We run a trial site where drones recharge from a magnetic field without landing.
We need an eight-rotor electric drone that carries our instruments and charges itself while it hovers over our ground coil.

1. Volume: 20 aircraft a year.
2. Payload: 3 kg, a package of 180 x 130 x 80 mm, in a closed housing.
3. Ready to fly, at most 1.85 m across and 18 kg with payload. Full thrust at least twice the take-off weight.
4. For transport it stands in a van bay 1.0 x 1.0 m and 0.7 m high. Anything taken off must lie flat within 1.5 m.
5. The ground coil exists. It runs at 81 kHz and induces 27 V rms per turn for each square metre of level loop at the nominal height. This changes by 2% per centimetre of height. It can feed 2.6 kW.
6. Charging must hold while the aircraft wanders 75 mm up or down.
7. With payload: 15 minutes of hover away from the coil with a quarter of the charge left. Over the coil, three quarters of the charge back within an hour, still hovering.
8. In the air nothing may hang lower than the payload housing.
9. It survives a 3 g landing on grass, also when one side comes down on one end of its foot.
10. On the ground, a hand pressing 100 N down on any motor must not make anything give way.
11. Drizzle, wet grass, up to 35 °C. No part above 100 V may be open to touch.
12. Batteries change by hand without tools, and one pull isolates them.
13. Build cost: aim for 9,000 euros each, with at most 5,000 euros of tooling for the whole aircraft.
14. We are a small airframe firm with machining, sheet metal, wood and plastics printing in house. Moulders, foundries, extruders, composite suppliers and board assemblers work for us to order.

---

## What the brief adds up to

I budget 11.5 kg for the aircraft, so 14.5 kg or 142 N at take-off. Twice that over eight rotors asks 36 N each; I size for 42 N. A 3 g landing puts 14.5 x 9.81 x 3 / 2 = 213 N on each side, taken as 220 N.

I estimate 1,350 W in hover, or 30 A at 44.4 V. Two six-cell 12 Ah packs in series hold 533 Wh. Three quarters of that lasts 17.8 minutes.

## Eight large rotors inside 1.85 m

A flat ring of rotors that do not overlap fits 20-inch propellers at the width limit. Ideal hover power goes with one over diameter, so compared with 24-inch it rises to about 1,620 W and hover falls to 14.8 minutes. The arms also grow by 145 mm and bend 2.7 times as much.

I take 24-inch propellers on a motor circle of about 1.05 m and let them overlap. Every second motor stands on a 60 mm riser. The span over the tips is 1.64 m. Overlap takes back part of the gain in power and costs some thrust, which a hover test must show.

Each motor gives 0.083 N m/A x 14.5 A = 1.2 N m at peak. I estimate 0.5 N m in hover and 1.2 at full thrust, against a steady rating of 0.8, so full thrust is for seconds. Two 688 ball bearings carry each shaft.

## A loop wide enough to need only two turns

Voltage goes with turns times area. A 0.4 m square coil under the hub needs 15 turns and 24 m of conductor. An octagon 1.22 m across its flats encloses 1.23 m², and two turns give 2 x 1.23 x 27 = 66 V rms from 8 m of tube. One turn would rectify to less than the battery's voltage.

The tube is aluminium, 8 x 1 mm. With 264 nF in series its estimated 14.5 µH resonates at 81 kHz. At 45 A the capacitors stand at 335 V, so they lie between a tray and a cover, the terminals lie in a case, and the powder-coated tube runs in a sleeve. Paint alone is no guard, since a scratch bares the metal. The sleeve is wound on from self-fusing silicone tape, half overlapped and 0.5 mm thick, since no stiff sleeve passes the bends. The loop's clamps grip it, and it ends inside the case. The two turns' sleeves weigh 0.12 kg.

Rectified, this is about 70 V, and 60 to 80 V over the allowed wander. A step-down converter takes 56 to 86 V and holds 45 A: 30 A to fly and 15 A to charge. Nine ampere-hours then take 36 minutes, and longer if the current fades as the packs fill.

Phenolic outriggers hold the loop's corners off the motor mounts. They lie in saddles open above, one screw each, so the loop lifts off in one piece.

## Arms that fold down

Folded upward, a motor 363 mm from a pivot 412 mm above the ground would stand above 0.7 m. So the arms fold down by 72 degrees, with loop and propellers off. The aircraft is then about 0.91 m across and 0.62 m high, and the mounts clear the ground by 34 mm.

Each arm is a 25 x 2 mm carbon tube. Full thrust gives 42 N x 315 mm / 770 mm³ = 17 MPa at the socket, so stiffness sets its size. I estimate the lowest mode at 45 to 50 Hz with the loop on. That lies between rotor speed in hover, 38 Hz, and blade passing, 76 Hz.

Thrust presses the arm's socket up against its fork. On the ground a quarter-turn lock holds it: 100 N at the motor becomes about 1 kN at the catch pin. Disc springs on the pivot give 2.2 N m of friction, against 0.63 kg x 9.81 x 0.33 m = 2.0 N m of arm weight, so a released arm should stay where it is left. The friction is an estimate, to be tried on the heaviest arm.

## Legs that lift, but not on landing

Fixed legs would hang below the housing. Each leg swings up 72 degrees, which brings its skid well above the housing's underside.

The landing load turns the leg with 220 N x 0.149 m = 33 N m, or 1.3 kN in the links. A crank at right angles would pass 29 N m to a servo that peaks at 3.2. With the leg down, the knee therefore lies 15 degrees past straight, on a stop. Lifting a 0.25 kg leg takes under 0.8 N m at the servo, even with all its mass at the skid and no help from the spring. The rating is 1.1 N m.

A landing on the very end of a skid gives its tube 220 N x 185 mm / 227 mm³ = 179 MPa where it enters the tee, which is moderate for carbon. The tee's nylon sleeve sees 220 N x 230 mm / 1,960 mm³ = 26 MPa, over half the strength of sintered PA12.

## What the cost aim decides

Fourteen nylon shapes go into each aircraft. Even at an assumed 2,000 euros a mould they would cost 28,000 euros in tools, so they are sintered from powder. The payload box alone has a mould: rotation moulding makes a hollow body without pressure, so the tool is light.

The hub plates are 2 mm aluminium sheet, routed. Carbon sheet would weigh about 40% less, but costs more to buy and cut. Carbon goes where length makes it pay: arms, legs and skids, bought cut to size. The joints at both ends of the arms and at the tops of the legs are milled 6061. One motor mount serves all eight arms; the raised motors add a turned riser and longer screws.

## Power, heat and leads

The packs lie on an insulating tray under the hub, held by straps. The plus plug comes before the 100 A fuse and is the isolator. Supply and signal leads run inside the arm tubes to controllers under the motors, with a slack bight at each fold.

The charge board presses its heat through a pad into the aluminium deck, which is also the box's lid. The rectifier has a finned sink with a fan. At an estimated 0.8 K/W and 45 W it runs 36 K above the air.

## Building and servicing

Motors go onto the arms first. Forks, distribution board and legs go onto the bottom plate, then the top plate, the arms and the locks. A hatch over the board opens every arm plug to the hand. Tray, deck and box follow from below, then the loop from above. Packs slide in from the front, and propellers go on last.

## Check against the brief

1. Volume: met; no process here depends on larger lots.
2. Payload: met for size. The box's mouth is 210 x 170 mm, and it is about 93 mm deep in the middle. It has no fixings inside, so the package must be packed in foam.
3. Width met at 1.64 m. Mass 14.5 kg and thrust 2.3 times weight are estimates, to be tested. A sum piece by piece gives 16.3 kg, still inside 18 kg, but at 2.1 times before the overlap's loss. So twice the weight isn't shown; if the hover test finds less, weight must come off or the motors must be stronger.
4. Stowing: met, 0.91 m across and 0.62 m high. The loop is about 1.35 m.
5. Coil: to be tested; by calculation 66 V x 36 A = 2.4 kW is drawn, of the 2.6 kW it can feed.
6. Wander: to be tested; 60 to 80 V lies inside the converter's range.
7. Hover and charging: missed. The budget's 14.5 kg would give 17.8 minutes, and at least 36 minutes to charge. At 16.3 kg these become 14.9 and 62, and any fading adds to that. So weight must come off; how much has to be worked out, and lighter pieces cost more. The hover power behind these figures is to be tested.
8. Nothing below the housing: met, once the legs are up.
9. Landing: to be drop-tested; stresses are moderate in the carbon at 14.5 kg but high in the nylon tees, and about an eighth higher at 16.3 kg. If a tee cracks, its sleeve must be thicker.
10. 100 N on a motor: missed. The lock is nylon and is to be tested under such a push. Without payload the push on a front or rear motor also comes close to tipping the aircraft, and with the packs out too, a push on any motor can tip it. The skids must be longer and further apart, enough for that case; by how much has to be worked out with the legs and tees, which a landing then loads harder.
11. Drizzle and heat: to be tested; motors, hub windows and fan are open. Parts above 100 V are covered, the loop by its sleeves. Their tape is made for mains frequency, so a test at 335 V and 81 kHz, in the wet, must confirm them. It is also soft, so the loop is looked over for cuts each time it is fitted.
12. Batteries: met, by straps and hand plugs.
13. Not costed. Sintered nylon, aluminium plates, bought tubes and the common mount serve it. The build must be priced against 9,000 euros, and the box's mould against 5,000, before release.

A weak spot I accept: stowing first needs the feed plug, eight loop screws and the propellers out. Two others stay open. Arm friction exceeds arm weight by only a tenth; if an arm sinks, its pivot needs stronger disc springs. In a hard climb the rotors pass through the arms' frequency, which needs a tap test, and stiffer arm tubes if the arms shake.

Full thrust draws 116 A through a 100 A fuse, and a fuse blown in the air drops the aircraft. But that is 1.16 times its rating for seconds, and a MIDI fuse carries 1.35 times for a minute or more, so it stays. Its maker's curve must still be checked for the warmth beside the heat sink.

Open points, not yet in the model that follows:
- Skids that are longer and further apart: these hold up its release.
- Lower weight: this can wait for the hover test, but not for the series.

design.py (build123d, millimetres) builds the pieces and their assembly, and ends with product, the parts list, where each made piece names the folder of its shop programs. Its other words: bodies: what moves as one, the first standing still; joins: how the copies of a body hold; joints: a tree, each at 0 in the pose drawn; stops: copies that meet at the end of a range; loops: pins that close a linkage; followers: pushed along until they touch; springs: their two ends; cables: drawn only; order: each copy with the way it comes from, and how far; show: about six seconds of the product at work; carries: the load of its use; yearly: how many are made in a year; spec: the ratings, loads, sizes and flows of such a product; drives: what moves each axis; tools: tool points with their payload; balances: it walks, flies, swims or balances. Part 1 of 4:

FILE: design.py
"""Octocopter with folding arms, retracting legs and a two-turn receiving loop for charging in flight."""
import math

from build123d import *

# ---- Clearance holes, pilots and fits
M3_CLEAR, M4_CLEAR, M5_CLEAR = 3.4, 4.5, 5.5
M3_CLOSE, M4_CLOSE = 3.2, 4.1  # where the screw also locates
TAPPING_PILOT = 2.4  # for 2.9 mm thread-forming screws
GLUE_GAP = 0.1  # on the diameter, in metal
BOND_GAP = 0.02  # on the diameter, for retaining compound
PRESS_FIT = 0.02  # comes off the hole for a bought dowel
PRINT_GAP = 0.3  # on the diameter, in sintered nylon
RUNNING_FIT = 0.04  # comes off the pin
SHOULDER_D, SHOULDER_L, SHOULDER_THREAD = 4, 6, 7  # the M3 shoulder screws
SMALL_CLIP, LEG_CLIP = (4, 9, 0.7), (6, 12, 0.7)  # DIN 6799: groove, outside, thickness
CLIP_PLAY, CLIP_END = 0.4, 3
TAPPING_BOSS = 6  # two diameters of thread in nylon
CLINCH_HOLE = 4.2  # for M3 self-clinching and broaching nuts
GUARD_WALL = 1.6

# ---- Hub. The nose points to +y
ARMS = 8
FIRST_ARM = 22.5
PLATE = 2
HUB_Z = 404  # underside of the bottom plate
HUB_GAP = 36
HUB_FLOOR = HUB_Z + PLATE
HUB_ROOF = HUB_FLOOR + HUB_GAP
HUB_TOP = HUB_ROOF + PLATE
HUB_R = 165
HUB_WAIST_R = 140  # between the lobes of the top plate
LOBE_W = 48
WINDOW_IN, WINDOW_OUT, WINDOW_W = 84, 116, 44
PLATE_EYE_D = 84
HATCH_R, HATCH_T, HATCH_OPENING_R, HATCH_SCREW_R = 100, 2, 88, 95  # over the distribution board's plugs
HATCH_TOP = HUB_TOP + HATCH_T

# ---- Arm root: fork, socket, pin and lock
DIHEDRAL = 8
FOLD = 72
BOSS_R = 5
EAR_R = 5.5
FOLD_R, FOLD_Z = HUB_R + BOSS_R, HUB_FLOOR + EAR_R
FOLD_PIN_D, FOLD_PIN_L, FOLD_PIN_THREAD = 5, 45, 8  # an M4 shoulder screw
FOLD_BUSH_D, FOLD_BUSH_L, FOLD_BUSH_FLANGE = 8, 7, 0.8  # it slides in one ear, and presses the socket on a fibre washer at the other
FRICTION_D, FRICTION_T = 10, 0.5  # 1.3 kN gives 2.2 N m of friction or more, and an arm's weight 2 N m at most: let go
FOLD_SPRINGS_H = 2.05  # four nested disc springs, 2.25 when free
FORK_IN_R = 128
FORK_GAP, FORK_W = 32, 44
FORK_BRIDGE = 8
FORK_SCREW_R = (134, 158)
FORK_SCREW_Y = (FORK_GAP + FORK_W) / 4
FORK_WINDOW = (16, 20)
FORK_TAP_DEPTH = 9
SOCKET_W = FORK_GAP - 2 * FRICTION_T
AXIS_Z = 17  # the tube's axis above the fold pin
SOCKET_TOP = AXIS_Z + 16
SOCKET_BLOCK, SOCKET_END = 14, 48
SOCKET_FLOOR = 13
SLEEVE_D = 29  # at both ends of an arm's tube
HEEL = 9
CABLE_BORE = 18
SOCKET_BORE, SOCKET_BORE_Z = 12, 12.5  # for the arm's leads and their plugs, under the catch pin's seat
LEAD_BUSH_BORE, LEAD_BUSH_L, LEAD_BUSH_SLIT = 10, 20, 0.5
LOCATOR_X, LOCATOR_D = 38, 3.2
CATCH_X, CATCH_Z, CATCH_D, CATCH_L = 2, 23, 6, 18
LOCK_R = 149
LOCK_TAIL, LOCK_NOSE, LOCK_H = 20, 36, 23
LOCK_LIFT = 3.5  # it swings over the plate's screw heads
LOCK_GROOVE_R, LOCK_GROOVE_H = 19, 9.5  # the inner wall of the groove that takes the catch pin
CAM_R = FOLD_R + CATCH_X + CATCH_D / 2 - LOCK_R  # its outer wall, which holds the socket hard against the fork
CAM_DWELL, CAM_ENTRY, CAM_DRAW = 4, 30, 1  # it draws the pin in by 1 mm between these angles, on a ramp of 5 degrees that locks itself
DETENT_R, DETENT_HOLE, DETENT_GAP = 12.5, 2.5, 0.2  # a sprung ball drops into the top plate, and lets go at 10 N on the nose
PLUNGER_D, PLUNGER_PILOT, PLUNGER_L, PLUNGER_BALL, PLUNGER_STROKE = 6, 5.2, 14, 3.5, 1
BALL_SEAT = math.sqrt(PLUNGER_BALL ** 2 - DETENT_HOLE ** 2) / 2  # the ball's centre above the plate
LOCK_PEG_R, LOCK_PEG_D = 14, 6
LOCK_TURN = 90
LOCK_POST_D, LOCK_POST_H, LOCK_FLANGE_D, LOCK_FLANGE_T = 9, 11, 12, 2.5
WAVE_SPRING_H = 2  # as fitted, well clear of solid
LOCK_SEAT = LOCK_POST_H - PLATE - WAVE_SPRING_H

# ---- Arm. x runs outward from the fold pin
TUBE_D, ARM_WALL = 25, 2  # carbon, with plies at 45 degrees against twist. The first mode is 51 Hz with a riser and 61 without, 45 and 50 with the loop; the rotor hovers at 35 to 40 Hz, and its blades pass at 70 to 80
MOTOR_X = 363
MOUNT_FACE = 20  # the motor's seat above the tube's axis
RISE, RISER_D, RISER_BORE, RISER_FLOOR = 60, 40, 37, 3
MOUNT_DECK, MOUNT_POCKET_TOP, MOUNT_BOTTOM = 17.5, 16, -15  # the motor screws clamp the solid seat between their heads and the motor
MOUNT_L, MOUNT_W, MOUNT_MID, MOUNT_WALL = 82, 42, -9, 1.5
MOUNT_END_X, MOUNT_END_T, MOUNT_SLEEVE_X, MOUNT_LOCATOR_X = -43, 2.5, -76, -60  # the tube stops on the end wall
MOUNT_CORNER_R = 5.5
SADDLE_X, SADDLE_W, SADDLE_FLOOR, SADDLE_RIM, SADDLE_LEAD = (42, 60), 16, 6.5, 1, 1  # the outrigger is laid in from above
LOOP_SCREW_X = 53
SLIT = 2.2
PHASE_SLOT_X = -30
ESC_SCREWS, ESC_BOSS_R, ESC_TAP_DEPTH = ((-23, 17.8), (3, -17.8)), 3, 8
ESC_PLATE, ESC_BODY_H = 2, 10
ARM_TUBE_L = MOTOR_X + MOUNT_END_X - SOCKET_FLOOR
ARM_LOCATORS = (LOCATOR_X - SOCKET_FLOOR, MOTOR_X + MOUNT_LOCATOR_X - SOCKET_FLOOR)
LOCATOR_SEAT = TUBE_D / 2 + TAPPING_BOSS
SPIGOT_D, SPIGOT_BORE, SPIGOT_H = 15.6, 13, 1.7  # centres the motor
MOTOR_PCD = 28  # four M4

# ---- Motor. z rises from its seat
FOOT_D, FOOT_H, FOOT_STEP = 40, 4, 1.5  # the step centres it in a riser
BEARING_BORE, BEARING_D, BEARING_W = 8, 16, 5  # 688 ZZ
INNER_RING_D = 10.6
WASHER_BORE, SHAFT_TAP_DEPTH = BEARING_BORE + 0.1, 12
BEARING_Z = (2, 12)
BEARING_TOP = BEARING_Z[1] + BEARING_W
BASE_H, BASE_LIP_D, BASE_COLLAR_D = 18.5, 14, 53
BASE_RECESS, BASE_FLOOR = (10.5, 23), 7  # radii, and the floor's height
STATOR_BORE, STATOR_D, STATOR_Z, STATOR_H, TEETH = 50, 75, 8, 8, 24
AIR_GAP, POLES = 0.5, 28
BELL_D, BELL_RIM_Z = 83, 18
RING_BORE, RING_Z = 80, 6
BELL_SPIGOT_Z, BELL_INSIDE_Z, BELL_INSIDE_D = 16.5, 19.5, 77
BELL_EDGE_Z, BELL_CROWN_Z, BELL_HUB_D, BELL_TOP = 21, 22.5, 32, 27
SPOKES, SPOKE_W, BELL_WINDOW = 6, 7, (19, 36)
PILOT_D, PILOT_H = 10, 6  # the propeller's standard 10 mm bore
PROP_PCD = 20  # two M3
PROP_HUB_D, PROP_HUB_H = 32, 10
PROP_PLATE_D, PROP_PLATE_T = 28, 3
PROP_PITCH = 183  # 24 x 7.2 inch
BLADE = ((12, 18, 8), (40, 31, 6), (70, 49, 5), (110, 57, 4.5), (160, 51, 3.8), (220, 39, 2.8), (270, 28, 2), (295, 18, 1.4), (305, 7, 1))  # radius, chord, thickness
PROP_ANGLES = (127, 20, 62, 109, 120, -10, 145, 4)

# ---- Receiving loop
OUTRIGGER_D, OUTRIGGER_X, OUTRIGGER_L, OUTRIGGER_SEAT = 12, 44, 78, 22  # from the motor's axis; its length in the corner block
OUTRIGGER_BORE, OUTRIGGER_BORE_L = 9, 50
TONGUE_T, TONGUE_L, TONGUE_PLAY = 8, 20, 0.2  # its solid inner end has two flats, and is clamped on the saddle's floor
NOTCH_W, NOTCH_L = 4, 2  # a rib in the corner block clocks it by this notch
LOOP_FLOAT = 1.5  # each way along the arm until its screw is tight, for the scatter of loop and arms
LOOP_SCREW_L, LOOP_LIFT = 16, 200
LOOP_FLAT = 610  # from the middle to each side of the octagon
LOOP_Z, LOOP_PITCH = 473, 20
LOOP_D, LOOP_WALL, LOOP_BEND_R = 8, 1, 24
LOOP_SLEEVE_D = 9  # over the insulating sleeve, which every clamp and tie grips
FLAT_TAPER = 1.2 * LOOP_D  # from the round tube to its flat ends
LOOP_CORNER_R = LOOP_FLAT / math.cos(math.pi / ARMS)
LOOP_APEX_R = LOOP_CORNER_R - LOOP_BEND_R * (1 / math.cos(math.pi / ARMS) - 1)
BLOCK_L, BLOCK_H, BLOCK_IN, BLOCK_OUT = 44, 34, 9, 7
BLOCK_SPLIT = 0.6  # the screws draw it shut, and the nylon springs on the tubes
BLOCK_SCREW_Y, BLOCK_SCREW_SEAT = 13, 3  # with its head on this seat, the screw's point stays inside the block
SPACER_WALL, SPACER_WEB = 1.8, 3
BLOCK_SLEEVE_D, BLOCK_WEB = 17, 8
FEED_ARM = 6  # the right rear arm carries the tuning board and the feed
FEED_X, FEED_GAP, FEED_BOLT = 120, 22, 19
FEED_CASE, FEED_DEPTHS, FEED_END, FEED_SCREW_Z = (102, 42), (13, 10), 6, 17.5  # the depths of block and cover; their end walls clamp both turns
FEED_LIP, FEED_GRIP, FEED_DRAIN_D = (1, 2), 0.2, 2  # a lip against rain, the squeeze on the leads, and a drain
LUG_W, LUG_T, LUG_END, LUG_HOLE, LUG_SLANT = 9.5, 1.7, 18.25, 5.3, 21  # tube lugs, 6 mm2 for M5
BARREL_D, BARREL_BORE, BARREL_L = 5.5, 3.8, 8
STRAP_LINK_W, STRAP_LINK_T = 10, 1.5  # the copper link that puts the turns in series
TERMINAL_WASHER_T, TERMINAL_SPRING_H = 1, 1.3  # a conical washer, 1.55 when free, keeps 3 kN on each joint as the aluminium settles
FLAT_L = 22  # long enough for a lug to lie on
VENT_X, VENT_D = 43.5, 1.5  # under the feed cover, for the powder oven
FLAT_W = math.pi * (LOOP_D - LOOP_WALL) / 2 + LOOP_WALL
SHELF_Z, SHELF_X = 34, 8  # from the corner's middle
BOARD_T = 1.6
TUNING_BOARD, TUNING_HOLES, TUNING_PADS = (40, 84), ((0, -37), (0, 37)), ((13, -34), (-13, 34))
TUNING_ROOM, TUNING_PLAY = 4.5, 0.5  # above and below the board, and round it
HOOD, HOODS, HOOD_PITCH = (20, 9, 12), 4, 14

# ---- Legs. Each is drawn hanging along -z from its pivot, +x outward
SPLAY, RETRACT = 26, 72
LEG_L, LEG_WALL, SKID_L, SKID_D, SKID_WALL = 340, 1, 460, 16, 1.5  # carbon
PAD_D, PAD_BORE, PAD_L = 28, 15.5, 90
LEG_X, LEG_Z = 110, PAD_D / 2 + LEG_L * math.cos(math.radians(SPLAY))
LEG_PIN_D, BUSH_D, BUSH_FLANGE_D, BUSH_FLANGE_T, BUSH_OVERSIZE = 8, 10, 15, 1, 0.04
LEG_BUSH_L, CRANK_BUSH_L = 7.5, 5.5
HEAD_W, HEAD_SLEEVE_D = 31.6, 31
HEAD_R, HEAD_CORE, HEAD_BLOCK, HEAD_FLOOR, HEAD_END, HEAD_LOCATOR = 9, 12, 25, 27, 57, 47
HORN_AT, HORN_R, HORN_Y = (23, -18), 7, (-7.5, -0.5)  # the crank's web is as thick and as round
CRANK, LINK, LINK_ANGLE = 22, 39, 110
OVER_CENTRE = 15  # with the leg down the knee lies this far past straight, on its stop, and the servo carries nothing
LINK_W, LINK_T, LINK_PIN_D, LINK_PLAY = 12, 3, 6, 0.2
LINK_GRIP = HORN_Y[1] - HORN_Y[0] + 2 * (LINK_T + LINK_PLAY)
KEY_D, KEY_L, KEY_Y = 3, 12, 7  # the spring pin through crank and shaft
STOP_D, STOP_TAP_DEPTH = 8, 8
CHEEK_T, CHEEK_GAP, CHEEK_BEND_R = 3, 34, 4
CHEEK_X, CHEEK_KNEE, CHEEK_BOSS_R, CHEEK_FLANGE_Y = (-10, 49), (30, 17), 10, 49  # from the pivot
CHEEK_H = HUB_Z - LEG_Z
BRACE_SCREW_X, BRACE_Z, BRACE_H, BRACE_BAR, BRACE_WALL, BRACE_TAP_DEPTH = (-4, 43), 73, 10, 10, 2.5, 9  # it makes a box of the cheeks, against drag on the skid
SERVO_L, SERVO_W, SERVO_AXIS, SERVO_EAR_T = 40.4, 20, 10.1, 2.5  # standard servo case
SERVO_UP, SERVO_DOWN, SERVO_COLLAR_H = 10, 26.7, 1.6
DISC_D, DISC_Z, DISC_HOLES, SHAFT_FLANGE_T = 20, (12.1, 15.6), ((-7, 0), (7, 0)), 2.5  # 25-tooth disc horn, M3 on a 14 mm circle
SERVO_SPACER_D, SERVO_SPACER_L = 6, 19.5
SERVO_HOLES = [(x, y) for x in (-34.85, 14.65) for y in (-5, 5)]
SERVO_Y = -CHEEK_GAP / 2 - CHEEK_T - SERVO_SPACER_L - SERVO_EAR_T
ANCHOR_AT = (27, 26)
SPRING_Y = CHEEK_GAP / 2 - SHOULDER_L / 2
COLLAR_Z, COLLAR_H, COLLAR_D, COLLAR_EYE_X = -143, 10, 31, 22
SPRING_D, SPRING_COIL_L, SPRING_WIRE = 7, 68, 0.9
TEE_L, TEE_D, TEE_SLEEVE_D, TEE_FLOOR, TEE_H, TEE_LOCATOR = 90, 23, 32, 13, 68, 50  # 220 N on one skid pad is 42 N m, and 20 MPa in the sleeve
TEE_GUSSET_T, TEE_GUSSET_H = 5, 40
CLAMP_EAR_X, CLAMP_EAR_W = 19, 10
LEG_TUBE_L = LEG_L - HEAD_FLOOR - TEE_FLOOR
LEG_LOCATORS = (HEAD_LOCATOR - HEAD_FLOOR, LEG_L - HEAD_FLOOR - TEE_LOCATOR)

# ---- Under the hub
SHEET = 3
TRAY_Z, TRAY_W, TRAY_Y = 328, 194, (-133, 108)
TRAY_TAB_X, TRAY_TAB_Y = 44, -148  # under the heat sink and the fuse
TRAY_TOP = TRAY_Z + SHEET
POSTS, POST_D = [(x, y) for x in (-79, 79) for y in (-75, 75)], 8
POST_TAP_DEPTH = 14
PACK, PACK_Y = (71, 184, 61), 8  # 6S 12 Ah, two in series
PACK_END, PACK_LEAD_X, PACK_LEAD_Z = PACK_Y - PACK[1] / 2, (28, 14), 353  # each pack's plus and minus leave its rear end
GRIP, GRIP_Y = (136, 14, 1), (-23, 33)  # rubber strips under the packs
FENCE_H, FENCE_T, FENCE_FOOT, FENCE_SCREW_X = 14, 3, 11, (-64, -10, 24, 62)
STRAP_Y, STRAP_W, STRAP_T = (-35, 45), 20, 1.5
DECK_TOP, DECK, DECK_T = 300, (198, 292), 1.5  # aluminium: it spreads the charge board's 35 W, at about 35 K in the rotors' wash
DECK_Z = DECK_TOP - DECK_T
SINK, SINK_AT = (52, 14, 68), (-70, -139)
SINK_BASE, SINK_RAIL, SINK_RIB, SINK_FOOT, SINK_BAYS = 10, 3, 2, 12, 3
SINK_SCREW_X, SINK_TAP_DEPTH = 21, 7
FINS, FIN_T, FIN_PITCH, FIN_H = 17, 0.6, 2.4, 36  # with the fan 0.8 K/W, or 36 K at the rectifier's 45 W
FAN_S, FAN_T, FAN_PITCH, FAN_BORE, FAN_HUB, FAN_STRUT = 40, 10, 32, 37.4, 21, 2
FAN_AT = (SINK_AT[0] + SINK[0] / 2 + 0.5 + TAPPING_BOSS, SINK_AT[1] + (SINK[1] + FIN_H) / 2, TRAY_TOP + SINK[2] - FAN_S / 2)
RECTIFIER_Z, RECTIFIER_PITCH, RECTIFIER_TAP_DEPTH = 14, 30, 6  # SOT-227 holes
PROBE_Z, PROBE_L = 22, 5  # the thermistor's stud
BOX_L, BOX_H, BOX_WALL, BOX_EDGE_R = 250, 117, 2.5, 9
BOX_SIDE = ((99, 0), (99, -20), (87, -46), (85, -117), (68, -117), (48, -98))  # half-width, depth below the deck
BOX_CORNER_R = 10
BOX_MOUTH, BOX_DRAIN_X, BOX_DRAIN_D = (170, 210), 76, 3
HANGER_X, HANGER_TOP, HANGER_DROP, HANGER_T, HANGER_FOOT = 76, 28, 46, 4, 17
HANGER_BOLT_Z, HANGER_SCREW_Y = -24, BOX_L / 2 + 11
SPACER_H, CHARGE_SPACER_H = 8, 4
CHARGE_BOARD, CHARGE_HOLES = (120, 120), [(x, y) for x in (-54, 54) for y in (-54, 54)]
GAP_PAD, GAP_PAD_AT = (48, 42), (0, 6)  # between the deck and the converter's switches and diodes
PLUG_Y = -128
CHARGE_PLUG_X, SERVICE_PLUG_X = (-8, 27), -42
CHARGE_PAD_X, CHARGE_PAD_Y, WIRE_PITCH, WIRE_HOLE = (-18, 14, -46), -44, 14, 4.4  # pairs for rectifier, battery and service inlet
CHARGE_SOCKET_X, CHARGE_SOCKET_Y = (-50, -41, -32), 42  # thermistor (JST PH, two poles), fan (XH, two) and control (XH, three)
PH_PITCH, XH_PITCH = 2, 2.5

# ---- In and on the hub
PDB_FLAT, PDB_HOLE_R = 76, 50
PDB_Z = HUB_FLOOR + SPACER_H
PDB_HOLES = [(x * PDB_HOLE_R, y * PDB_HOLE_R) for x, y in ((1, 0), (0, 1), (-1, 0), (0, -1))]
PDB_PLUG_R, PDB_SIGNAL_AT, PDB_SERVO_X = 68, (66, 14), 68
MAIN_D, SERVICE_D = 5.5, 4  # 10 AWG, and the service inlet's 12 AWG
GROMMET_Y, GROMMET_X, GROMMET_GRIP = -107, (-11, 0, 11), 0.2  # battery minus, charge minus, battery plus
LOOM_Y, LOOM_X, LOOM_D = -95, (-9.5, -5, 5, 9.5), 3  # the monitor's four leads
GROMMET_T, GROMMET_LAP, GROMMET_SQUEEZE, GROMMET_SLIT = 3, 4, 0.5, 0.5  # it laps the window's edge, and is slit to each hole
GROMMET_FRAME_T, GROMMET_SCREWS = 2, ((0, -WINDOW_IN + 10), (0, -WINDOW_OUT - 10))
PDB_MAIN_AT, PDB_CHARGE_AT, PDB_RIBBON_AT, PDB_SENSE_AT = ((-14, -54), (14, -54)), (0, -37), (0, -18), (42, 42)
FC, DAMPER, DAMPER_AT = (52, 82, 16), (14, 14, 5), (17, 32)
RADIO_AT, POWER_UNIT_AT, BUTTON_AT = (-62, -18), (56, 22), (0, -64)
RADIO, SMA_D, SMA_HOLE, COAX_D = (30, 52, 13), 6.35, 6.5, 2.5  # SMA 1/4-36, and RG316
AERIAL_AT, AERIAL_L, AERIAL_D = (-40, 137), 86, 8  # a quarter wave at 868 MHz, under the deck's front edge, which is its ground plane
MAST_Y, MAST_D, MAST_TOP = 120, 6, 610
MAST_FOOT_D, MAST_FOOT_H, MAST_POST_D, MAST_FLOOR, MAST_TAP_DEPTH = 20, 30, 10, 15, 9
MAST_L = MAST_TOP - HUB_TOP - MAST_FLOOR
PUCK_D, PUCK_H, PUCK_SEAT_D, PUCK_SEAT_H = 53, 11, 26, 14
PUCK_LEAD_D, MAST_TIE_Z = 2.5, (510, 565)
FUSE, FUSE_AT, FUSE_PITCH, FUSE_EAR_T = (56, 18, 16), (3, -137), 65, 2.5
SENSOR, SENSOR_AT, SENSOR_EYE_D = (14, 22, 24), (18, -140), 8  # round the battery's minus lead
BULLET_PAIR_L, BULLET_SOCKET_L = 52, 36  # 7 mm bullets, as sold

ON_FLOOR = (Align.CENTER, Align.CENTER, Align.MIN)
HANGING = (Align.CENTER, Align.CENTER, Align.MAX)


def polar(radius, angle, about=(0, 0)):
    return about[0] + radius * math.cos(math.radians(angle)), about[1] + radius * math.sin(math.radians(angle))


def turned(point, angle):
    return polar(math.hypot(*point), math.degrees(math.atan2(point[1], point[0])) + angle)


def tangent_from(point, radius, side):
    """Where a line from the point touches a circle about the origin."""
    return polar(radius, math.degrees(math.atan2(point[1], point[0]) + side * math.acos(radius / math.hypot(*point))))


def corners_near(sketch, points):
    return [min(sketch.vertices(), key=lambda v: math.dist((v.X, v.Y), p)) for p in points]


def side_plane(y):
    """The X-Z plane at y; it extrudes toward -y."""
    return Plane.XZ.offset(-y)


def revolved(profile):
    """A turned piece from its half section, (radius, z)."""
    with BuildPart() as piece:
        with BuildSketch(Plane.XZ):
            Polygon(*profile, align=None)
        revolve(axis=Axis.Z)
    return piece.part


AZIMUTHS = [FIRST_ARM + 360 / ARMS * k for k in range(ARMS)]
FORK_BOTTOM_HOLES = [turned((r, y), a) for a in AZIMUTHS for r in FORK_SCREW_R for y in (-FORK_SCREW_Y, FORK_SCREW_Y)]
FORK_TOP_HOLES = [turned((FORK_SCREW_R[1], y), a) for a in AZIMUTHS for y in (-FORK_SCREW_Y, FORK_SCREW_Y)]
CHEEK_HOLES = [turned((r, -FORK_SCREW_Y), FIRST_ARM) for r in FORK_SCREW_R]  # the legs share these screws with the side forks
HATCH_HOLES = [polar(HATCH_SCREW_R, a) for a in AZIMUTHS[::2]]
MOTOR_HOLES = [polar(MOTOR_PCD / 2, a) for a in (45, 135, 225, 315)]
PROP_HOLES = [(-PROP_PCD / 2, 0), (PROP_PCD / 2, 0)]
FEED_SCREWS = [(x * (FEED_CASE[0] - FEED_END) / 2, z * FEED_SCREW_Z) for x in (-1, 1) for z in (-1, 1)]
HORN_DOWN = turned(HORN_AT, SPLAY)
CRANK_PIN = polar(LINK, LINK_ANGLE, HORN_DOWN)
CRANK_ANGLE = LINK_ANGLE + OVER_CENTRE - 180
SERVO_AT = polar(-CRANK, CRANK_ANGLE, CRANK_PIN)
STOP_AT = polar(HORN_R + STOP_D / 2, CRANK_ANGLE + 90, CRANK_PIN)
COLLAR_EYE = turned((COLLAR_EYE_X, COLLAR_Z), SPLAY)
SPRING_L = math.dist(ANCHOR_AT, COLLAR_EYE)
OUTRIGGER_END = Pos(FOLD_R - LOOP_APEX_R, 0, FOLD_Z - LOOP_Z) * Rot(0, -DIHEDRAL, 0) * Pos(MOTOR_X + OUTRIGGER_X + OUTRIGGER_L, 0, AXIS_Z)  # in its corner block


def crank_travel():
    """Degrees that the servo turns to lift its leg."""
    horn = turned(HORN_DOWN, RETRACT)
    span = math.dist(horn, SERVO_AT)
    toward = math.degrees(math.atan2(horn[1] - SERVO_AT[1], horn[0] - SERVO_AT[0]))
    return round(CRANK_ANGLE - toward + math.degrees(math.acos((CRANK ** 2 + span ** 2 - LINK ** 2) / (2 * CRANK * span))))


# ======== Hub
def plate_windows(angles, grown=0):
    with BuildSketch() as windows:
        for angle in angles:
            Polygon(*[turned(p, angle) for p in ((WINDOW_IN, -WINDOW_W / 4), (WINDOW_OUT, -WINDOW_W / 2), (WINDOW_OUT, WINDOW_W / 2), (WINDOW_IN, WINDOW_W / 4))], align=None)
        fillet(windows.vertices(), 8)
        if grown:
            offset(amount=grown)
    return windows.sketch


def make_bottom_plate():
    windows = plate_windows((0, 90, 180, 270))
    with BuildPart() as plate:
        with BuildSketch() as outline:
            Polygon(*[turned((HUB_R, y), a) for a in AZIMUTHS for y in (-LOBE_W / 2, LOBE_W / 2)], align=None)
            fillet(outline.vertices(), 6)
            add(windows, mode=Mode.SUBTRACT)
            Circle(PLATE_EYE_D / 2, mode=Mode.SUBTRACT)
        extrude(amount=PLATE)
        with Locations(*FORK_BOTTOM_HOLES):
            Hole(M3_CLOSE / 2)
        with Locations(*PDB_HOLES):
            Hole(M3_CLEAR / 2)
        with Locations(*GROMMET_SCREWS):
            Hole(CLINCH_HOLE / 2)
        with Locations(*POSTS):
            Hole(M4_CLEAR / 2)
    return plate.part


TOP_WINDOWS = (0, 45, 135, 180, 225, 270, 315)


def make_top_plate():
    windows = plate_windows(TOP_WINDOWS)
    with BuildPart() as plate:
        with BuildSketch() as outline:
            with Locations(Rot(0, 0, FIRST_ARM)):
                Circle(HUB_WAIST_R)
            with PolarLocations(HUB_R - 0.5, ARMS, FIRST_ARM):
                Rectangle(40, LOBE_W, align=(Align.MAX, Align.CENTER))
            fillet([v for v in outline.vertices() if math.hypot(v.X, v.Y) < HUB_WAIST_R + 1], 18)
            fillet([v for v in outline.vertices() if math.hypot(v.X, v.Y) > HUB_R], 4)
            add(windows, mode=Mode.SUBTRACT)
            Circle(HATCH_OPENING_R, mode=Mode.SUBTRACT)
            fillet([v for v in outline.vertices() if abs(math.hypot(v.X, v.Y) - HATCH_OPENING_R) < 0.01 and v.Y], 1.5)
            for a in AZIMUTHS:  # the lock's peg runs in this slot and stops at its ends
                with BuildLine(mode=Mode.PRIVATE) as way:
                    CenterArc(polar(LOCK_R, a), LOCK_PEG_R, a + 180, LOCK_TURN)
                SlotArc(way.edge(), LOCK_PEG_D + 0.5, mode=Mode.SUBTRACT)
        extrude(amount=PLATE)
        with Locations(*FORK_TOP_HOLES):
            Hole(M3_CLOSE / 2)
        with Locations(*[polar(LOCK_R, a) for a in AZIMUTHS]):
            Hole(LOCK_POST_D / 2)
        with Locations(*[polar(DETENT_R, a + turn, polar(LOCK_R, a)) for a in AZIMUTHS for turn in (0, LOCK_TURN)]):
            Hole(DETENT_HOLE / 2)
        with Locations(*HATCH_HOLES):
            Hole(CLINCH_HOLE / 2)
        with Locations((0, MAST_Y)):
            Hole(M4_CLEAR / 2)
    return plate.part


def make_hatch():
    """It carries the avionics and lifts off the plugs of the distribution board."""
    windows = plate_windows(TOP_WINDOWS)
    with BuildPart() as hatch:
        with BuildSketch():
            Circle(HATCH_R)
            add(windows, mode=Mode.SUBTRACT)
        extrude(amount=HATCH_T)
        with Locations(*HATCH_HOLES):
            Hole(M3_CLEAR / 2)
    return hatch.part


def make_hub_grommet():
    """It lies under the bottom plate's rear window and grips the leads. It opens at its slits and comes off them."""
    sheet = plate_windows((270,), GROMMET_LAP)
    with BuildPart() as grommet:
        with BuildSketch():
            add(sheet)
            for xs, y, d, side in ((GROMMET_X, GROMMET_Y, MAIN_D, Align.MAX), (LOOM_X, LOOM_Y, LOOM_D, Align.MIN)):
                with Locations(*[(x, y) for x in xs]):
                    Circle((d - GROMMET_GRIP) / 2, mode=Mode.SUBTRACT)
                    Rectangle(GROMMET_SLIT, WINDOW_W, align=(Align.CENTER, side), mode=Mode.SUBTRACT)
        extrude(amount=GROMMET_T, dir=(0, 0, 1))
    return grommet.part


def make_grommet_frame():
    """Its rim meets the bottom plate at z = 0, and its floor squeezes the grommet's edge. Every plug passes its opening."""
    opening, room, rim = [plate_windows((270,), grown) for grown in (0, GROMMET_LAP + PRINT_GAP, GROMMET_LAP + PRINT_GAP + GUARD_WALL)]
    depth = GROMMET_T - GROMMET_SQUEEZE
    with BuildPart() as frame:
        with BuildSketch():
            add(rim)
            SlotCenterPoint((0, -(WINDOW_IN + WINDOW_OUT) / 2), GROMMET_SCREWS[1], 8)
            add(opening, mode=Mode.SUBTRACT)
        extrude(amount=depth + GROMMET_FRAME_T, dir=(0, 0, -1))
        extrude(room, amount=depth, dir=(0, 0, -1), mode=Mode.SUBTRACT)
        with Locations(*GROMMET_SCREWS):
            Hole(M3_CLEAR / 2)
    return frame.part


def make_root_fork():
    """Origin on the fold pin. The socket butts against the bridge."""
    back, front, top = FORK_IN_R - FOLD_R, -BOSS_R, HUB_GAP - EAR_R
    knee = (front, top - FORK_BRIDGE - 3)
    ear = tangent_from(knee, EAR_R, -1)
    with BuildPart() as fork:
        with BuildSketch(Plane.XZ) as side:
            with BuildLine():
                Polyline(ear, knee, (front, top), (back, top), (back, -EAR_R), (0, -EAR_R))
                RadiusArc((0, -EAR_R), ear, -EAR_R)
            make_face()
            fillet(corners_near(side, [knee]), 7)
            with Locations((sum(FORK_SCREW_R) / 2 - FOLD_R, top - FORK_BRIDGE - 2 - FORK_WINDOW[1] / 2)):
                RectangleRounded(*FORK_WINDOW, 3.5, mode=Mode.SUBTRACT)
            Circle(FOLD_PIN_D / 2, mode=Mode.SUBTRACT)
        extrude(amount=FORK_W / 2, both=True)
        with Locations(Plane((0, FORK_W / 2, 0), z_dir=(0, 1, 0))):
            Hole(FOLD_BUSH_D / 2, FORK_W / 2)
        with Locations((0, 0, top - FORK_BRIDGE)):
            Box(4 * HUB_GAP, FORK_GAP, HUB_GAP, align=HANGING, mode=Mode.SUBTRACT)
        with Locations(*[(r - FOLD_R, y, -EAR_R) for r in FORK_SCREW_R for y in (-FORK_SCREW_Y, FORK_SCREW_Y)]):
            Cylinder(1.5, FORK_TAP_DEPTH, align=ON_FLOOR, mode=Mode.SUBTRACT)
        with Locations(*[(FORK_SCREW_R[1] - FOLD_R, y, top) for y in (-FORK_SCREW_Y, FORK_SCREW_Y)]):
            Hole(1.5, FORK_TAP_DEPTH)
        with Locations((LOCK_R - FOLD_R, 0, top)):
            Hole(2, FORK_BRIDGE)
    return fork.part


def make_arm_socket():
    """Origin on the fold pin, x along the arm. Its back stands upright in flight; its heel meets the bottom plate when folded."""
    back = polar(BOSS_R, 180 - DIHEDRAL)
    crown = polar((SOCKET_TOP - back[1]) / math.cos(math.radians(DIHEDRAL)), 90 - DIHEDRAL, back)
    heel = polar(BOSS_R, 180 + FOLD - DIHEDRAL)
    toe = polar(HEEL, FOLD - DIHEDRAL - 90, heel)
    with BuildPart() as socket:
        with BuildSketch(Plane.XZ):
            with BuildLine():
                Polyline(heel, toe, (SOCKET_BLOCK, -3), (SOCKET_BLOCK, SOCKET_TOP), crown, back)
                RadiusArc(back, heel, -BOSS_R)
            make_face()
            Circle(FOLD_PIN_D / 2, mode=Mode.SUBTRACT)
        extrude(amount=SOCKET_W / 2, both=True)
        with Locations(Plane((SOCKET_END, 0, AXIS_Z), z_dir=(1, 0, 0))):
            Cylinder(SLEEVE_D / 2, SOCKET_END - SOCKET_BLOCK, align=HANGING)
            Hole((TUBE_D + GLUE_GAP) / 2, SOCKET_END - SOCKET_FLOOR)
        with Locations(Plane((SOCKET_FLOOR, 0, SOCKET_BORE_Z), z_dir=(1, 0, 0))):
            Hole(SOCKET_BORE / 2, 2 * SOCKET_FLOOR)
        chamfer(socket.faces().sort_by(Axis.X)[-1].edges(), 0.4)
        with Locations(Rot(0, DIHEDRAL, 0) * Pos(CATCH_X, 0, CATCH_Z + CATCH_L)):
            Hole((CATCH_D - PRESS_FIT) / 2, CATCH_L)
        with Locations((LOCATOR_X, 0, SOCKET_TOP)):
            Hole(1.5, SOCKET_TOP - AXIS_Z)
    return socket.part


def make_lead_bush():
    """A slit sleeve, laid round an arm's leads once their plug has passed. It lines the socket's bore and stands out behind, where they bend."""
    with BuildPart() as bush:
        with BuildSketch():
            Circle((SOCKET_BORE - GLUE_GAP) / 2)
            Circle(LEAD_BUSH_BORE / 2, mode=Mode.SUBTRACT)
            Rectangle(SOCKET_BORE, LEAD_BUSH_SLIT, align=(Align.MIN, Align.CENTER), mode=Mode.SUBTRACT)
        extrude(amount=LEAD_BUSH_L)
    return bush.part


def make_pivot_pin(d, grip, clip):
    """The head bears on z = 0; an E-clip of DIN 6799 sits beyond the grip."""
    groove_d, _, clip_t = clip
    r, groove, end = (d - RUNNING_FIT) / 2, -grip - CLIP_PLAY, -grip - CLIP_END
    return revolved([(0, 1.8), (d / 2 + 1.1, 1.8), (d / 2 + 1.5, 1.4), (d / 2 + 1.5, 0), (r, 0), (r, groove), (groove_d / 2, groove), (groove_d / 2, groove - clip_t - 0.05),
                     (r, groove - clip_t - 0.05), (r, end + 0.4), (r - 0.4, end), (0, end)])


def make_fold_bush():
    """Its end bears on the socket at z = 0, and the disc springs on its flange."""
    bore, r, top = FOLD_PIN_D / 2, (FOLD_BUSH_D - RUNNING_FIT) / 2, FOLD_BUSH_L + FOLD_BUSH_FLANGE
    return revolved([(bore, 0), (r - 0.3, 0), (r, 0.3), (r, FOLD_BUSH_L), (FRICTION_D / 2, FOLD_BUSH_L), (FRICTION_D / 2, top), (bore, top)])


def make_arm_lock():
    """Origin on the top plate. As it shuts, the outer wall of its groove draws the socket's catch pin in, and its ball clicks home."""
    with BuildPart() as lock:
        for z, tail, nose in ((LOCK_LIFT, 9, 11.5), (LOCK_H, 8, 9.5)):
            with BuildSketch(Plane.XY.offset(z)) as plan:
                Polygon((-LOCK_TAIL, -tail), (LOCK_NOSE, -nose), (LOCK_NOSE, nose), (-LOCK_TAIL, tail), align=None)
                fillet(plan.vertices(), 5)
        loft()
        Cylinder(8, LOCK_LIFT, align=ON_FLOOR)
        with Locations((-LOCK_PEG_R, 0, LOCK_LIFT)):
            Cylinder(LOCK_PEG_D / 2, LOCK_LIFT + PLATE - 0.5, align=HANGING)
        with BuildSketch():
            with BuildLine():
                past, shut, entry, mouth = polar(CAM_R, CAM_ENTRY), polar(CAM_R, -CAM_DWELL), polar(CAM_R + CAM_DRAW, -CAM_ENTRY), polar(LOCK_GROOVE_R, -2 * CAM_ENTRY)
                RadiusArc(past, shut, CAM_R)
                ThreePointArc(shut, polar(CAM_R + CAM_DRAW / 2, -(CAM_DWELL + CAM_ENTRY) / 2), entry)
                Line(entry, mouth)
                RadiusArc(mouth, (mouth[0], -mouth[1]), -LOCK_GROOVE_R)
                Line((mouth[0], -mouth[1]), past)
            make_face()
        extrude(amount=LOCK_GROOVE_H, mode=Mode.SUBTRACT)
        with BuildSketch(Plane.XY.offset(LOCK_H)):  # finger recess
            SlotCenterToCenter(2 * DETENT_R, 7)
        extrude(amount=-7, mode=Mode.SUBTRACT)
        with Locations((0, 0, LOCK_H)):
            CounterBoreHole(LOCK_POST_D / 2, LOCK_FLANGE_D / 2 + PRINT_GAP, LOCK_H - LOCK_SEAT)
        with Locations((DETENT_R, 0, LOCK_H)):
            Hole(PLUNGER_PILOT / 2)  # the plunger forms its own thread in the nylon, which keeps it from turning
    return lock.part


def make_plunger():
    """The body of a ball plunger M6, nose down on z = 0."""
    r, bore = PLUNGER_D / 2, PLUNGER_BALL / 2 + 0.05
    sleeve = revolved([(bore, 0), (r - 0.5, 0), (r, 0.5), (r, PLUNGER_L - 0.5), (r - 0.5, PLUNGER_L), (0, PLUNGER_L), (0, 0.6 * PLUNGER_L), (bore, 0.6 * PLUNGER_L)])
    with BuildPart() as plunger:
        add(sleeve)
        with Locations((0, 0, PLUNGER_L)):
            Box(2 * PLUNGER_D, 1, 1.2, align=HANGING, mode=Mode.SUBTRACT)
    return plunger.part


def make_plunger_ball():
    with BuildPart() as ball:
        Sphere(PLUNGER_BALL / 2)
    return ball.part


def make_lock_post():
    """It stands on the fork and through the top plate, which takes the lock's pull; its flange holds the wave spring."""
    bore, r, flange, top = M4_CLEAR / 2, (LOCK_POST_D - RUNNING_FIT) / 2, LOCK_FLANGE_D / 2, LOCK_POST_H + LOCK_FLANGE_T
    return revolved([(bore, 0), (r - 0.3, 0), (r, 0.3), (r, LOCK_POST_H), (flange, LOCK_POST_H), (flange, top), (bore, top)])


# ======== Arms
def make_tube(d, wall, length, *locators):
    """Along x from 0. A locator is a hole in its upper wall for the tip of a screw, which keeps it from turning."""
    with BuildPart() as tube:
        with BuildSketch(Plane.YZ):
            Circle(d / 2)
            Circle(d / 2 - wall, mode=Mode.SUBTRACT)
        extrude(amount=length)
        for locator in locators:
            with Locations((locator, 0, d)):
                Hole(LOCATOR_D / 2, d)
    return tube.part


def make_arm_tube():
    return make_tube(TUBE_D, ARM_WALL, ARM_TUBE_L, *ARM_LOCATORS)


def mount_plan(inset=0, end=0):
    """The outline of a mount's body, drawn in at its sides and at its flat end."""
    with BuildSketch() as plan:
        with Locations((MOUNT_MID, 0)):
            SlotOverall(MOUNT_L - 2 * inset, MOUNT_W - 2 * inset)
        with Locations((MOUNT_END_X + end, 0)):
            Rectangle(MOUNT_L, MOUNT_W, align=(Align.MAX, Align.CENTER), mode=Mode.SUBTRACT)
    return plan.sketch


def make_motor_mount():
    """Origin where the motor's axis crosses the tube's. The tube is bonded in its sleeve, and the speed controller closes it from below."""
    plan, room, seat, jaw = mount_plan(), mount_plan(MOUNT_WALL, MOUNT_END_T), -TONGUE_T / 2, (OUTRIGGER_D + TONGUE_PLAY) / 2
    with BuildPart() as mount:
        with BuildSketch(Plane.XY.offset(MOUNT_BOTTOM)):
            add(plan)
        extrude(amount=MOUNT_DECK - MOUNT_BOTTOM)
        with BuildSketch(Plane.XY.offset(seat - SADDLE_FLOOR)) as saddle:
            add(plan)
            Rectangle(SADDLE_X[1], SADDLE_W, align=(Align.MIN, Align.CENTER))
            fillet([v for v in saddle.vertices() if abs(abs(v.Y) - SADDLE_W / 2) < 0.01 and v.X < SADDLE_X[0]], MOUNT_CORNER_R)
        extrude(amount=SADDLE_RIM - seat + SADDLE_FLOOR)
        with BuildSketch(Plane.XY.offset(seat)):
            with Locations((SADDLE_X[0] - jaw, 0)):
                RectangleRounded(MOUNT_W, 2 * jaw, MOUNT_CORNER_R, align=(Align.MIN, Align.CENTER))
        extrude(amount=TONGUE_T, mode=Mode.SUBTRACT)
        chamfer([e for e in mount.edges() if abs(e.center().Z - SADDLE_RIM) < 0.01 and abs(e.center().Y) < jaw + 0.01 and e.center().X > SADDLE_X[0] - jaw - 0.01], SADDLE_LEAD)
        with Locations((LOOP_SCREW_X, 0, seat)):
            Hole(2, SADDLE_FLOOR)
        with Locations((0, 0, MOUNT_DECK)):
            Cylinder(RISER_D / 2, MOUNT_FACE - MOUNT_DECK, align=ON_FLOOR)
            Cylinder(SPIGOT_D / 2, MOUNT_FACE - MOUNT_DECK + SPIGOT_H, align=ON_FLOOR)
        chamfer(mount.faces().sort_by(Axis.Z)[-1].edges(), 0.3)
        with BuildSketch(Plane.XY.offset(MOUNT_BOTTOM)):
            add(room)
            with Locations(*ESC_SCREWS):
                Circle(ESC_BOSS_R, mode=Mode.SUBTRACT)
            offset(amount=-MOUNT_CORNER_R)
            offset(amount=MOUNT_CORNER_R)
        extrude(amount=MOUNT_POCKET_TOP - MOUNT_BOTTOM, mode=Mode.SUBTRACT)
        with Locations(Plane((MOUNT_SLEEVE_X, 0, 0), z_dir=(-1, 0, 0))):
            Cylinder(SLEEVE_D / 2, MOUNT_END_X - MOUNT_SLEEVE_X, align=HANGING)
            CounterBoreHole(CABLE_BORE / 2, (TUBE_D + GLUE_GAP) / 2, MOUNT_END_X - MOUNT_SLEEVE_X, MOUNT_END_X - MOUNT_SLEEVE_X + 2 * MOUNT_END_T)
        chamfer(mount.faces().sort_by(Axis.X)[0].edges(), 0.4)
        with Locations((MOUNT_LOCATOR_X, 0, SLEEVE_D / 2)):
            Hole(1.5, SLEEVE_D / 2)
        with BuildSketch(Plane.XY.offset(MOUNT_POCKET_TOP)):
            Circle(SPIGOT_BORE / 2)
            with Locations(*MOTOR_HOLES):
                Circle(M4_CLEAR / 2)
            with Locations((PHASE_SLOT_X, 0)):
                SlotOverall(16, 7, rotation=90)
        extrude(amount=10, mode=Mode.SUBTRACT)
        with Locations(*[(x, y, MOUNT_BOTTOM) for x, y in ESC_SCREWS]):
            Cylinder(1.5, ESC_TAP_DEPTH, align=ON_FLOOR, mode=Mode.SUBTRACT)
    return mount.part


def make_speed_controller():
    """Its finned plate lies against the mount at z = 0."""
    plan = mount_plan()
    with BuildPart() as esc:
        extrude(plan, amount=ESC_PLATE, dir=(0, 0, -1))
        with Locations((-2, 0, 0)):
            Box(52, 22, ESC_BODY_H, align=ON_FLOOR)
        with Locations((MOUNT_MID, 0, -ESC_PLATE)):
            with GridLocations(8, 1, 8, 1):
                Box(2, 24, 5, align=HANGING)
        with Locations(*ESC_SCREWS):
            Hole(M3_CLEAR / 2)
    return esc.part


def make_riser():
    """A cup: its floor stands on the mount's seat, round the spigot, and its rim carries the motor RISE higher."""
    r, bore, eye, top = RISER_D / 2, RISER_BORE / 2, BEARING_D / 2, RISE + FOOT_STEP
    with BuildPart() as riser:
        with BuildSketch(Plane.XZ):
            Polygon((eye, 0), (r - 0.4, 0), (r, 0.4), (r, top), (bore + 0.4, top), (bore, top - 0.4), (bore, RISER_FLOOR), (eye, RISER_FLOOR), align=None)
        revolve(axis=Axis.Z)
        with Locations(*[(x, y, RISER_FLOOR) for x, y in MOTOR_HOLES]):
            Hole(M4_CLEAR / 2, RISER_FLOOR)
    return riser.part


# ======== Motor and propeller
def make_motor_base():
    seat, shoulder, bore, step = (STATOR_BORE - RUNNING_FIT) / 2, STATOR_Z + STATOR_H, (BEARING_D + BOND_GAP) / 2, (RISER_BORE - GLUE_GAP) / 2
    with BuildPart() as base:
        with BuildSketch(Plane.XZ):
            Polygon((bore + 0.4, 0), (step - 0.3, 0), (step, 0.3), (step, FOOT_STEP), (FOOT_D / 2, FOOT_STEP), (FOOT_D / 2, FOOT_H), (seat - 0.5, FOOT_H), (seat, FOOT_H + 0.5), (seat, shoulder),
                    (BASE_COLLAR_D / 2, shoulder), (BASE_COLLAR_D / 2, BASE_H), (BASE_LIP_D / 2, BASE_H), (BASE_LIP_D / 2, BEARING_TOP), (bore, BEARING_TOP), (bore, 0.4), align=None)
        revolve(axis=Axis.Z)
        with BuildSketch(Plane.XY.offset(BASE_FLOOR)):
            Circle(BASE_RECESS[1])
            Circle(BASE_RECESS[0], mode=Mode.SUBTRACT)
        extrude(amount=BASE_H, mode=Mode.SUBTRACT)
        with Locations(*MOTOR_HOLES):
            Hole(2)
    return base.part


def make_stator():
    """Laminations with 24 wound teeth."""
    with BuildPart() as stator:
        with BuildSketch(Plane.XY.offset(STATOR_Z)):
            Circle(STATOR_D / 2)
            with PolarLocations(STATOR_D / 2, TEETH, 180 / TEETH):
                Rectangle(18, 1.8, mode=Mode.SUBTRACT)
            Circle(STATOR_BORE / 2, mode=Mode.SUBTRACT)
        extrude(amount=STATOR_H)
        with Locations((0, 0, STATOR_Z + STATOR_H / 2)):
            with PolarLocations(-PHASE_SLOT_X + 2, TEETH):
                Box(6.5, 5.4, STATOR_H + 5)
    return stator.part


def make_magnet_ring():
    """A steel ring lined with 28 magnets."""
    with BuildPart() as ring:
        with BuildSketch(Plane.XY.offset(RING_Z)):
            Circle(BELL_D / 2)
            Circle(RING_BORE / 2, mode=Mode.SUBTRACT)
        extrude(amount=BELL_RIM_Z - RING_Z)
        with Locations((0, 0, STATOR_Z + STATOR_H / 2)):
            with PolarLocations(STATOR_D / 2 + AIR_GAP, POLES):
                Box(2.5, 6.5, STATOR_H, align=(Align.MIN, Align.CENTER, Align.CENTER))
    return ring.part

def make_motor_bell():
    spigot, bore = (RING_BORE - RUNNING_FIT) / 2, (BEARING_BORE + BOND_GAP) / 2
    with BuildPart() as bell:
        with BuildSketch(Plane.XZ):
            Polygon((bore, BELL_INSIDE_Z), (BELL_INSIDE_D / 2, BELL_INSIDE_Z), (BELL_INSIDE_D / 2, BELL_SPIGOT_Z), (spigot - 0.3, BELL_SPIGOT_Z), (spigot, BELL_SPIGOT_Z + 0.3), (spigot, BELL_RIM_Z),
                    (BELL_D / 2, BELL_RIM_Z), (BELL_D / 2, BELL_EDGE_Z - 0.5), (BELL_D / 2 - 0.5, BELL_EDGE_Z), (BELL_HUB_D / 2, BELL_CROWN_Z), (BELL_HUB_D / 2, BELL_TOP - 0.4),
                    (BELL_HUB_D / 2 - 0.4, BELL_TOP), (bore + 0.5, BELL_TOP), (bore, BELL_TOP - 0.5), align=None)
        revolve(axis=Axis.Z)
        with BuildSketch(Plane.XY.offset(BELL_RIM_Z)) as windows:
            Circle(BELL_WINDOW[1])
            Circle(BELL_WINDOW[0], mode=Mode.SUBTRACT)
            with PolarLocations(0, SPOKES):
                Rectangle(BELL_D, SPOKE_W, align=(Align.MIN, Align.CENTER), mode=Mode.SUBTRACT)
            fillet(windows.vertices(), 3.5)
        extrude(amount=BELL_TOP, mode=Mode.SUBTRACT)
        with Locations(*PROP_HOLES):
            Hole(1.5)
    return bell.part


def make_motor_shaft():
    """Its head takes the thrust from the bell and centres the propeller; an end screw draws the bearings' inner rings up."""
    r, head, end = BEARING_BORE / 2, (PILOT_D - RUNNING_FIT) / 2, BEARING_Z[0] + 0.6
    return revolved([(0, end + SHAFT_TAP_DEPTH), (2.5, end + SHAFT_TAP_DEPTH), (2.5, end), (r - 0.3, end), (r, end + 0.3), (r, BELL_TOP), (head, BELL_TOP), (head, BELL_TOP + PILOT_H - 0.5), (head - 0.5, BELL_TOP + PILOT_H), (0, BELL_TOP + PILOT_H)])


def make_ring(bore, outside, height):
    with BuildPart() as ring:
        Cylinder(outside / 2, height, align=ON_FLOOR)
        Hole(bore / 2)
    return ring.part


def make_bearing_spacer():
    """Between the outer rings."""
    return make_ring(SPIGOT_BORE, BEARING_D - 0.1, BEARING_Z[1] - BEARING_Z[0] - BEARING_W)


def make_shaft_spacer():
    """Between the inner rings."""
    return make_ring(WASHER_BORE, INNER_RING_D - 0.2, BEARING_Z[1] - BEARING_Z[0] - BEARING_W)


def make_rotor_washer():
    """Between the bell and the upper inner ring."""
    return make_ring(WASHER_BORE, INNER_RING_D - 0.2, BELL_INSIDE_Z - BEARING_TOP)


def make_propeller(hand):
    """hand 1 lifts when it turns anticlockwise from above, -1 clockwise."""
    with BuildPart() as blade:
        for radius, chord, thick in BLADE:
            twist = min(math.degrees(math.atan(PROP_PITCH / (2 * math.pi * radius))), 0.6 * radius - 7, 24)
            aerofoil = [(-0.55, 0.04), (-0.25, 0.36), (0.12, 0.55), (0.38, 0.34), (0.45, 0), (0.38, -0.28), (0.12, -0.36), (-0.25, -0.22), (-0.55, -0.12)]
            points = [turned((u * chord, v * thick), twist) for u, v in aerofoil]
            with BuildSketch(Plane.YZ.offset(radius)):
                with BuildLine():
                    back = Spline(*[(hand * u, v) for u, v in points])
                    Line(back @ 1, back @ 0)
                make_face()
        loft()
    with BuildPart() as propeller:
        Cylinder(PROP_HUB_D / 2, PROP_HUB_H)
        with PolarLocations(0, 2):
            add(blade.part)
        Hole(PILOT_D / 2)
        with Locations(*PROP_HOLES):
            Hole(1.6)
    return propeller.part


def make_prop_plate():
    with BuildPart() as plate:
        Cylinder(PROP_PLATE_D / 2, PROP_PLATE_T, align=ON_FLOOR)
        with Locations(*PROP_HOLES):
            Hole(M3_CLEAR / 2)
    return plate.part


# ======== Receiving loop
def make_outrigger():
    """An insulating rod, bored from its outer end, which keeps the loop off the frame. It is bonded in its corner block and comes off with the loop."""
    with BuildPart() as outrigger:
        with Locations(Plane((OUTRIGGER_L, 0, 0), z_dir=(1, 0, 0))):
            Cylinder(OUTRIGGER_D / 2, OUTRIGGER_L, align=HANGING)
            Hole(OUTRIGGER_BORE / 2, OUTRIGGER_BORE_L)
        with BuildSketch(Plane.XZ):
            with Locations((0, -TONGUE_T), (0, TONGUE_T)):
                Rectangle(2 * TONGUE_L, TONGUE_T)
        extrude(amount=OUTRIGGER_D, both=True, mode=Mode.SUBTRACT)
        with BuildSketch():
            with Locations((LOOP_SCREW_X - OUTRIGGER_X, 0)):
                SlotCenterToCenter(2 * LOOP_FLOAT, M4_CLEAR)
            with Locations((OUTRIGGER_L, 0)):
                SlotCenterToCenter(2 * NOTCH_L, NOTCH_W)
        extrude(amount=OUTRIGGER_D, both=True, mode=Mode.SUBTRACT)
    return outrigger.part


def loop_run(outside, bore):
    """A round tube along one turn, between the tapers of its ends."""
    reach = FEED_GAP / 2 + FLAT_L + FLAT_TAPER
    corners = [polar(LOOP_CORNER_R, AZIMUTHS[(FEED_ARM + k) % ARMS]) for k in range(ARMS)]
    with BuildPart() as run:
        with BuildLine() as path:
            FilletPolyline((FEED_X + reach, -LOOP_FLAT), *corners, (FEED_X - reach, -LOOP_FLAT), radius=LOOP_BEND_R)
        with BuildSketch(Plane((FEED_X + reach, -LOOP_FLAT, 0), x_dir=(0, 1, 0), z_dir=(1, 0, 0))):
            Circle(outside / 2)
            Circle(bore / 2, mode=Mode.SUBTRACT)
        sweep(path=path.wire())
    return run.part


def make_loop_sleeve():
    """Wound over one turn from tape, which fuses to itself. Both its ends lie inside the feed case."""
    return loop_run(LOOP_SLEEVE_D, LOOP_D + 0.06)


def make_loop_turn():
    """One turn of tube, open on the rear side, where both ends are pressed flat, drilled and tinned."""
    tube = loop_run(LOOP_D, LOOP_D - 2 * LOOP_WALL)
    with BuildPart() as turn:
        add(tube)
        for way in (1, -1):
            end = Plane((FEED_X + way * FEED_GAP / 2, -LOOP_FLAT, 0), x_dir=(0, 1, 0), z_dir=(way, 0, 0))
            with BuildSketch(end):
                SlotOverall(FLAT_W, 2 * LOOP_WALL, rotation=90)
            extrude(amount=FLAT_L)
            with BuildSketch(end.offset(FLAT_L)):
                SlotOverall(FLAT_W, 2 * LOOP_WALL, rotation=90)
            with BuildSketch(end.offset(FLAT_L + FLAT_TAPER)):
                Circle(LOOP_D / 2)
            loft()
            for x, d in ((FEED_BOLT, M5_CLEAR), (VENT_X, VENT_D)):
                with Locations(Plane((FEED_X + way * x, -LOOP_FLAT, 0), z_dir=(0, 1, 0))):
                    Cylinder(d / 2, 2 * LOOP_D, mode=Mode.SUBTRACT)
    return turn.part


def corner_line(out):
    """The loop's centre line through a corner block, moved outward; origin at the apex of the bend."""
    x, slope = LOOP_CORNER_R - LOOP_APEX_R + out / math.cos(math.pi / ARMS), math.tan(math.pi / ARMS)
    return [(x - slope * BLOCK_L, -BLOCK_L), (x, 0), (x - slope * BLOCK_L, BLOCK_L)]


def corner_shell(inside, outside):
    """The slice of a corner block between two offsets of the centre line, with its two grooves."""
    with BuildPart() as shell:
        with BuildSketch() as plan:
            Polygon(*corner_line(outside), *corner_line(inside)[::-1], align=None)
            for out in (inside, outside):
                fillet(corners_near(plan, [corner_line(out)[1]]), LOOP_BEND_R + out)
        extrude(amount=BLOCK_H / 2, both=True)
        with BuildSketch(Plane.YZ):
            RectangleRounded(BLOCK_L, BLOCK_H - 0.02, 4)
        extrude(amount=BLOCK_L, both=True, mode=Mode.INTERSECT)
        for z in (-LOOP_PITCH / 2, LOOP_PITCH / 2):
            with BuildLine() as path:
                FilletPolyline(*[(x, y, z) for x, y in corner_line(0)], radius=LOOP_BEND_R)
            with BuildSketch(Plane(path.wire() @ 0, z_dir=path.wire() % 0)):
                Circle(LOOP_SLEEVE_D / 2 + 0.03)
            sweep(path=path.wire(), mode=Mode.SUBTRACT)
    return shell.part


def make_tuning_tray():
    """It shuts the board in from below, whose underside is z = 0. The leads come up through the floor, and two slots drain it."""
    w, length = [size + 2 * TUNING_PLAY for size in TUNING_BOARD]
    with BuildPart() as tray:
        with BuildSketch(Plane.XY.offset(-TUNING_ROOM - GUARD_WALL)):
            RectangleRounded(w + 2 * GUARD_WALL, length + 2 * GUARD_WALL, 3 + GUARD_WALL)
            with Locations(*TUNING_PADS):
                Circle((MAIN_D + PRINT_GAP) / 2, mode=Mode.SUBTRACT)
            with Locations((w / 2 - 2, -15), (w / 2 - 2, 15)):
                SlotOverall(16, 1.5, rotation=90, mode=Mode.SUBTRACT)
        extrude(amount=GUARD_WALL + 2 * TUNING_ROOM + BOARD_T)
        with BuildSketch(Plane.XY.offset(-TUNING_ROOM)):
            RectangleRounded(w, length, 3)
        extrude(amount=2 * TUNING_ROOM + BOARD_T, mode=Mode.SUBTRACT)
        with Locations(*TUNING_HOLES):
            Cylinder(3.8, 11, align=HANGING)
            Hole(TAPPING_PILOT / 2, 9.5)
    return tray.part


def make_corner_block(shelf=False):
    """It holds both turns, and the end of its outrigger in a sleeve."""
    shell, tray = corner_shell(-BLOCK_IN, -BLOCK_SPLIT / 2), make_tuning_tray() if shelf else None
    end, mouth = [(OUTRIGGER_END * Pos(x, 0, 0)).position for x in (0, 2 - OUTRIGGER_SEAT)]
    with BuildPart() as block:
        add(shell)
        with BuildSketch(Plane.XZ):
            Polygon((mouth.X, mouth.Z), (1 - BLOCK_IN, -LOOP_PITCH / 2), (3 - BLOCK_IN, -LOOP_PITCH / 2), (3 - BLOCK_IN, end.Z), (end.X, end.Z), align=None)
        extrude(amount=BLOCK_WEB / 2, both=True)
        if shelf:
            with Locations((1 - BLOCK_IN, 0, BLOCK_H / 2 - 1)):
                Box(6, 2 * BLOCK_SCREW_Y, SHELF_Z - TUNING_ROOM - BLOCK_H / 2, align=ON_FLOOR)
            with Locations((SHELF_X, 0, SHELF_Z)):
                add(tray)
        with Locations(OUTRIGGER_END * Pos(-OUTRIGGER_SEAT, 0, 0) * Rot(0, -90, 0)):
            Cylinder(BLOCK_SLEEVE_D / 2, OUTRIGGER_SEAT + 2.5, align=HANGING)
            CounterSinkHole((OUTRIGGER_D + PRINT_GAP) / 2, OUTRIGGER_D / 2 + 0.7, OUTRIGGER_SEAT, 90)
        with Locations(OUTRIGGER_END):
            Box(2 * NOTCH_L, NOTCH_W - 0.2, OUTRIGGER_D + 1)
        with BuildSketch(Plane.YZ):
            with Locations((-BLOCK_SCREW_Y, 0), (BLOCK_SCREW_Y, 0)):
                Circle(TAPPING_PILOT / 2)
        extrude(amount=-20, mode=Mode.SUBTRACT)
    return block.part


def make_feed_corner():
    return make_corner_block(shelf=True)
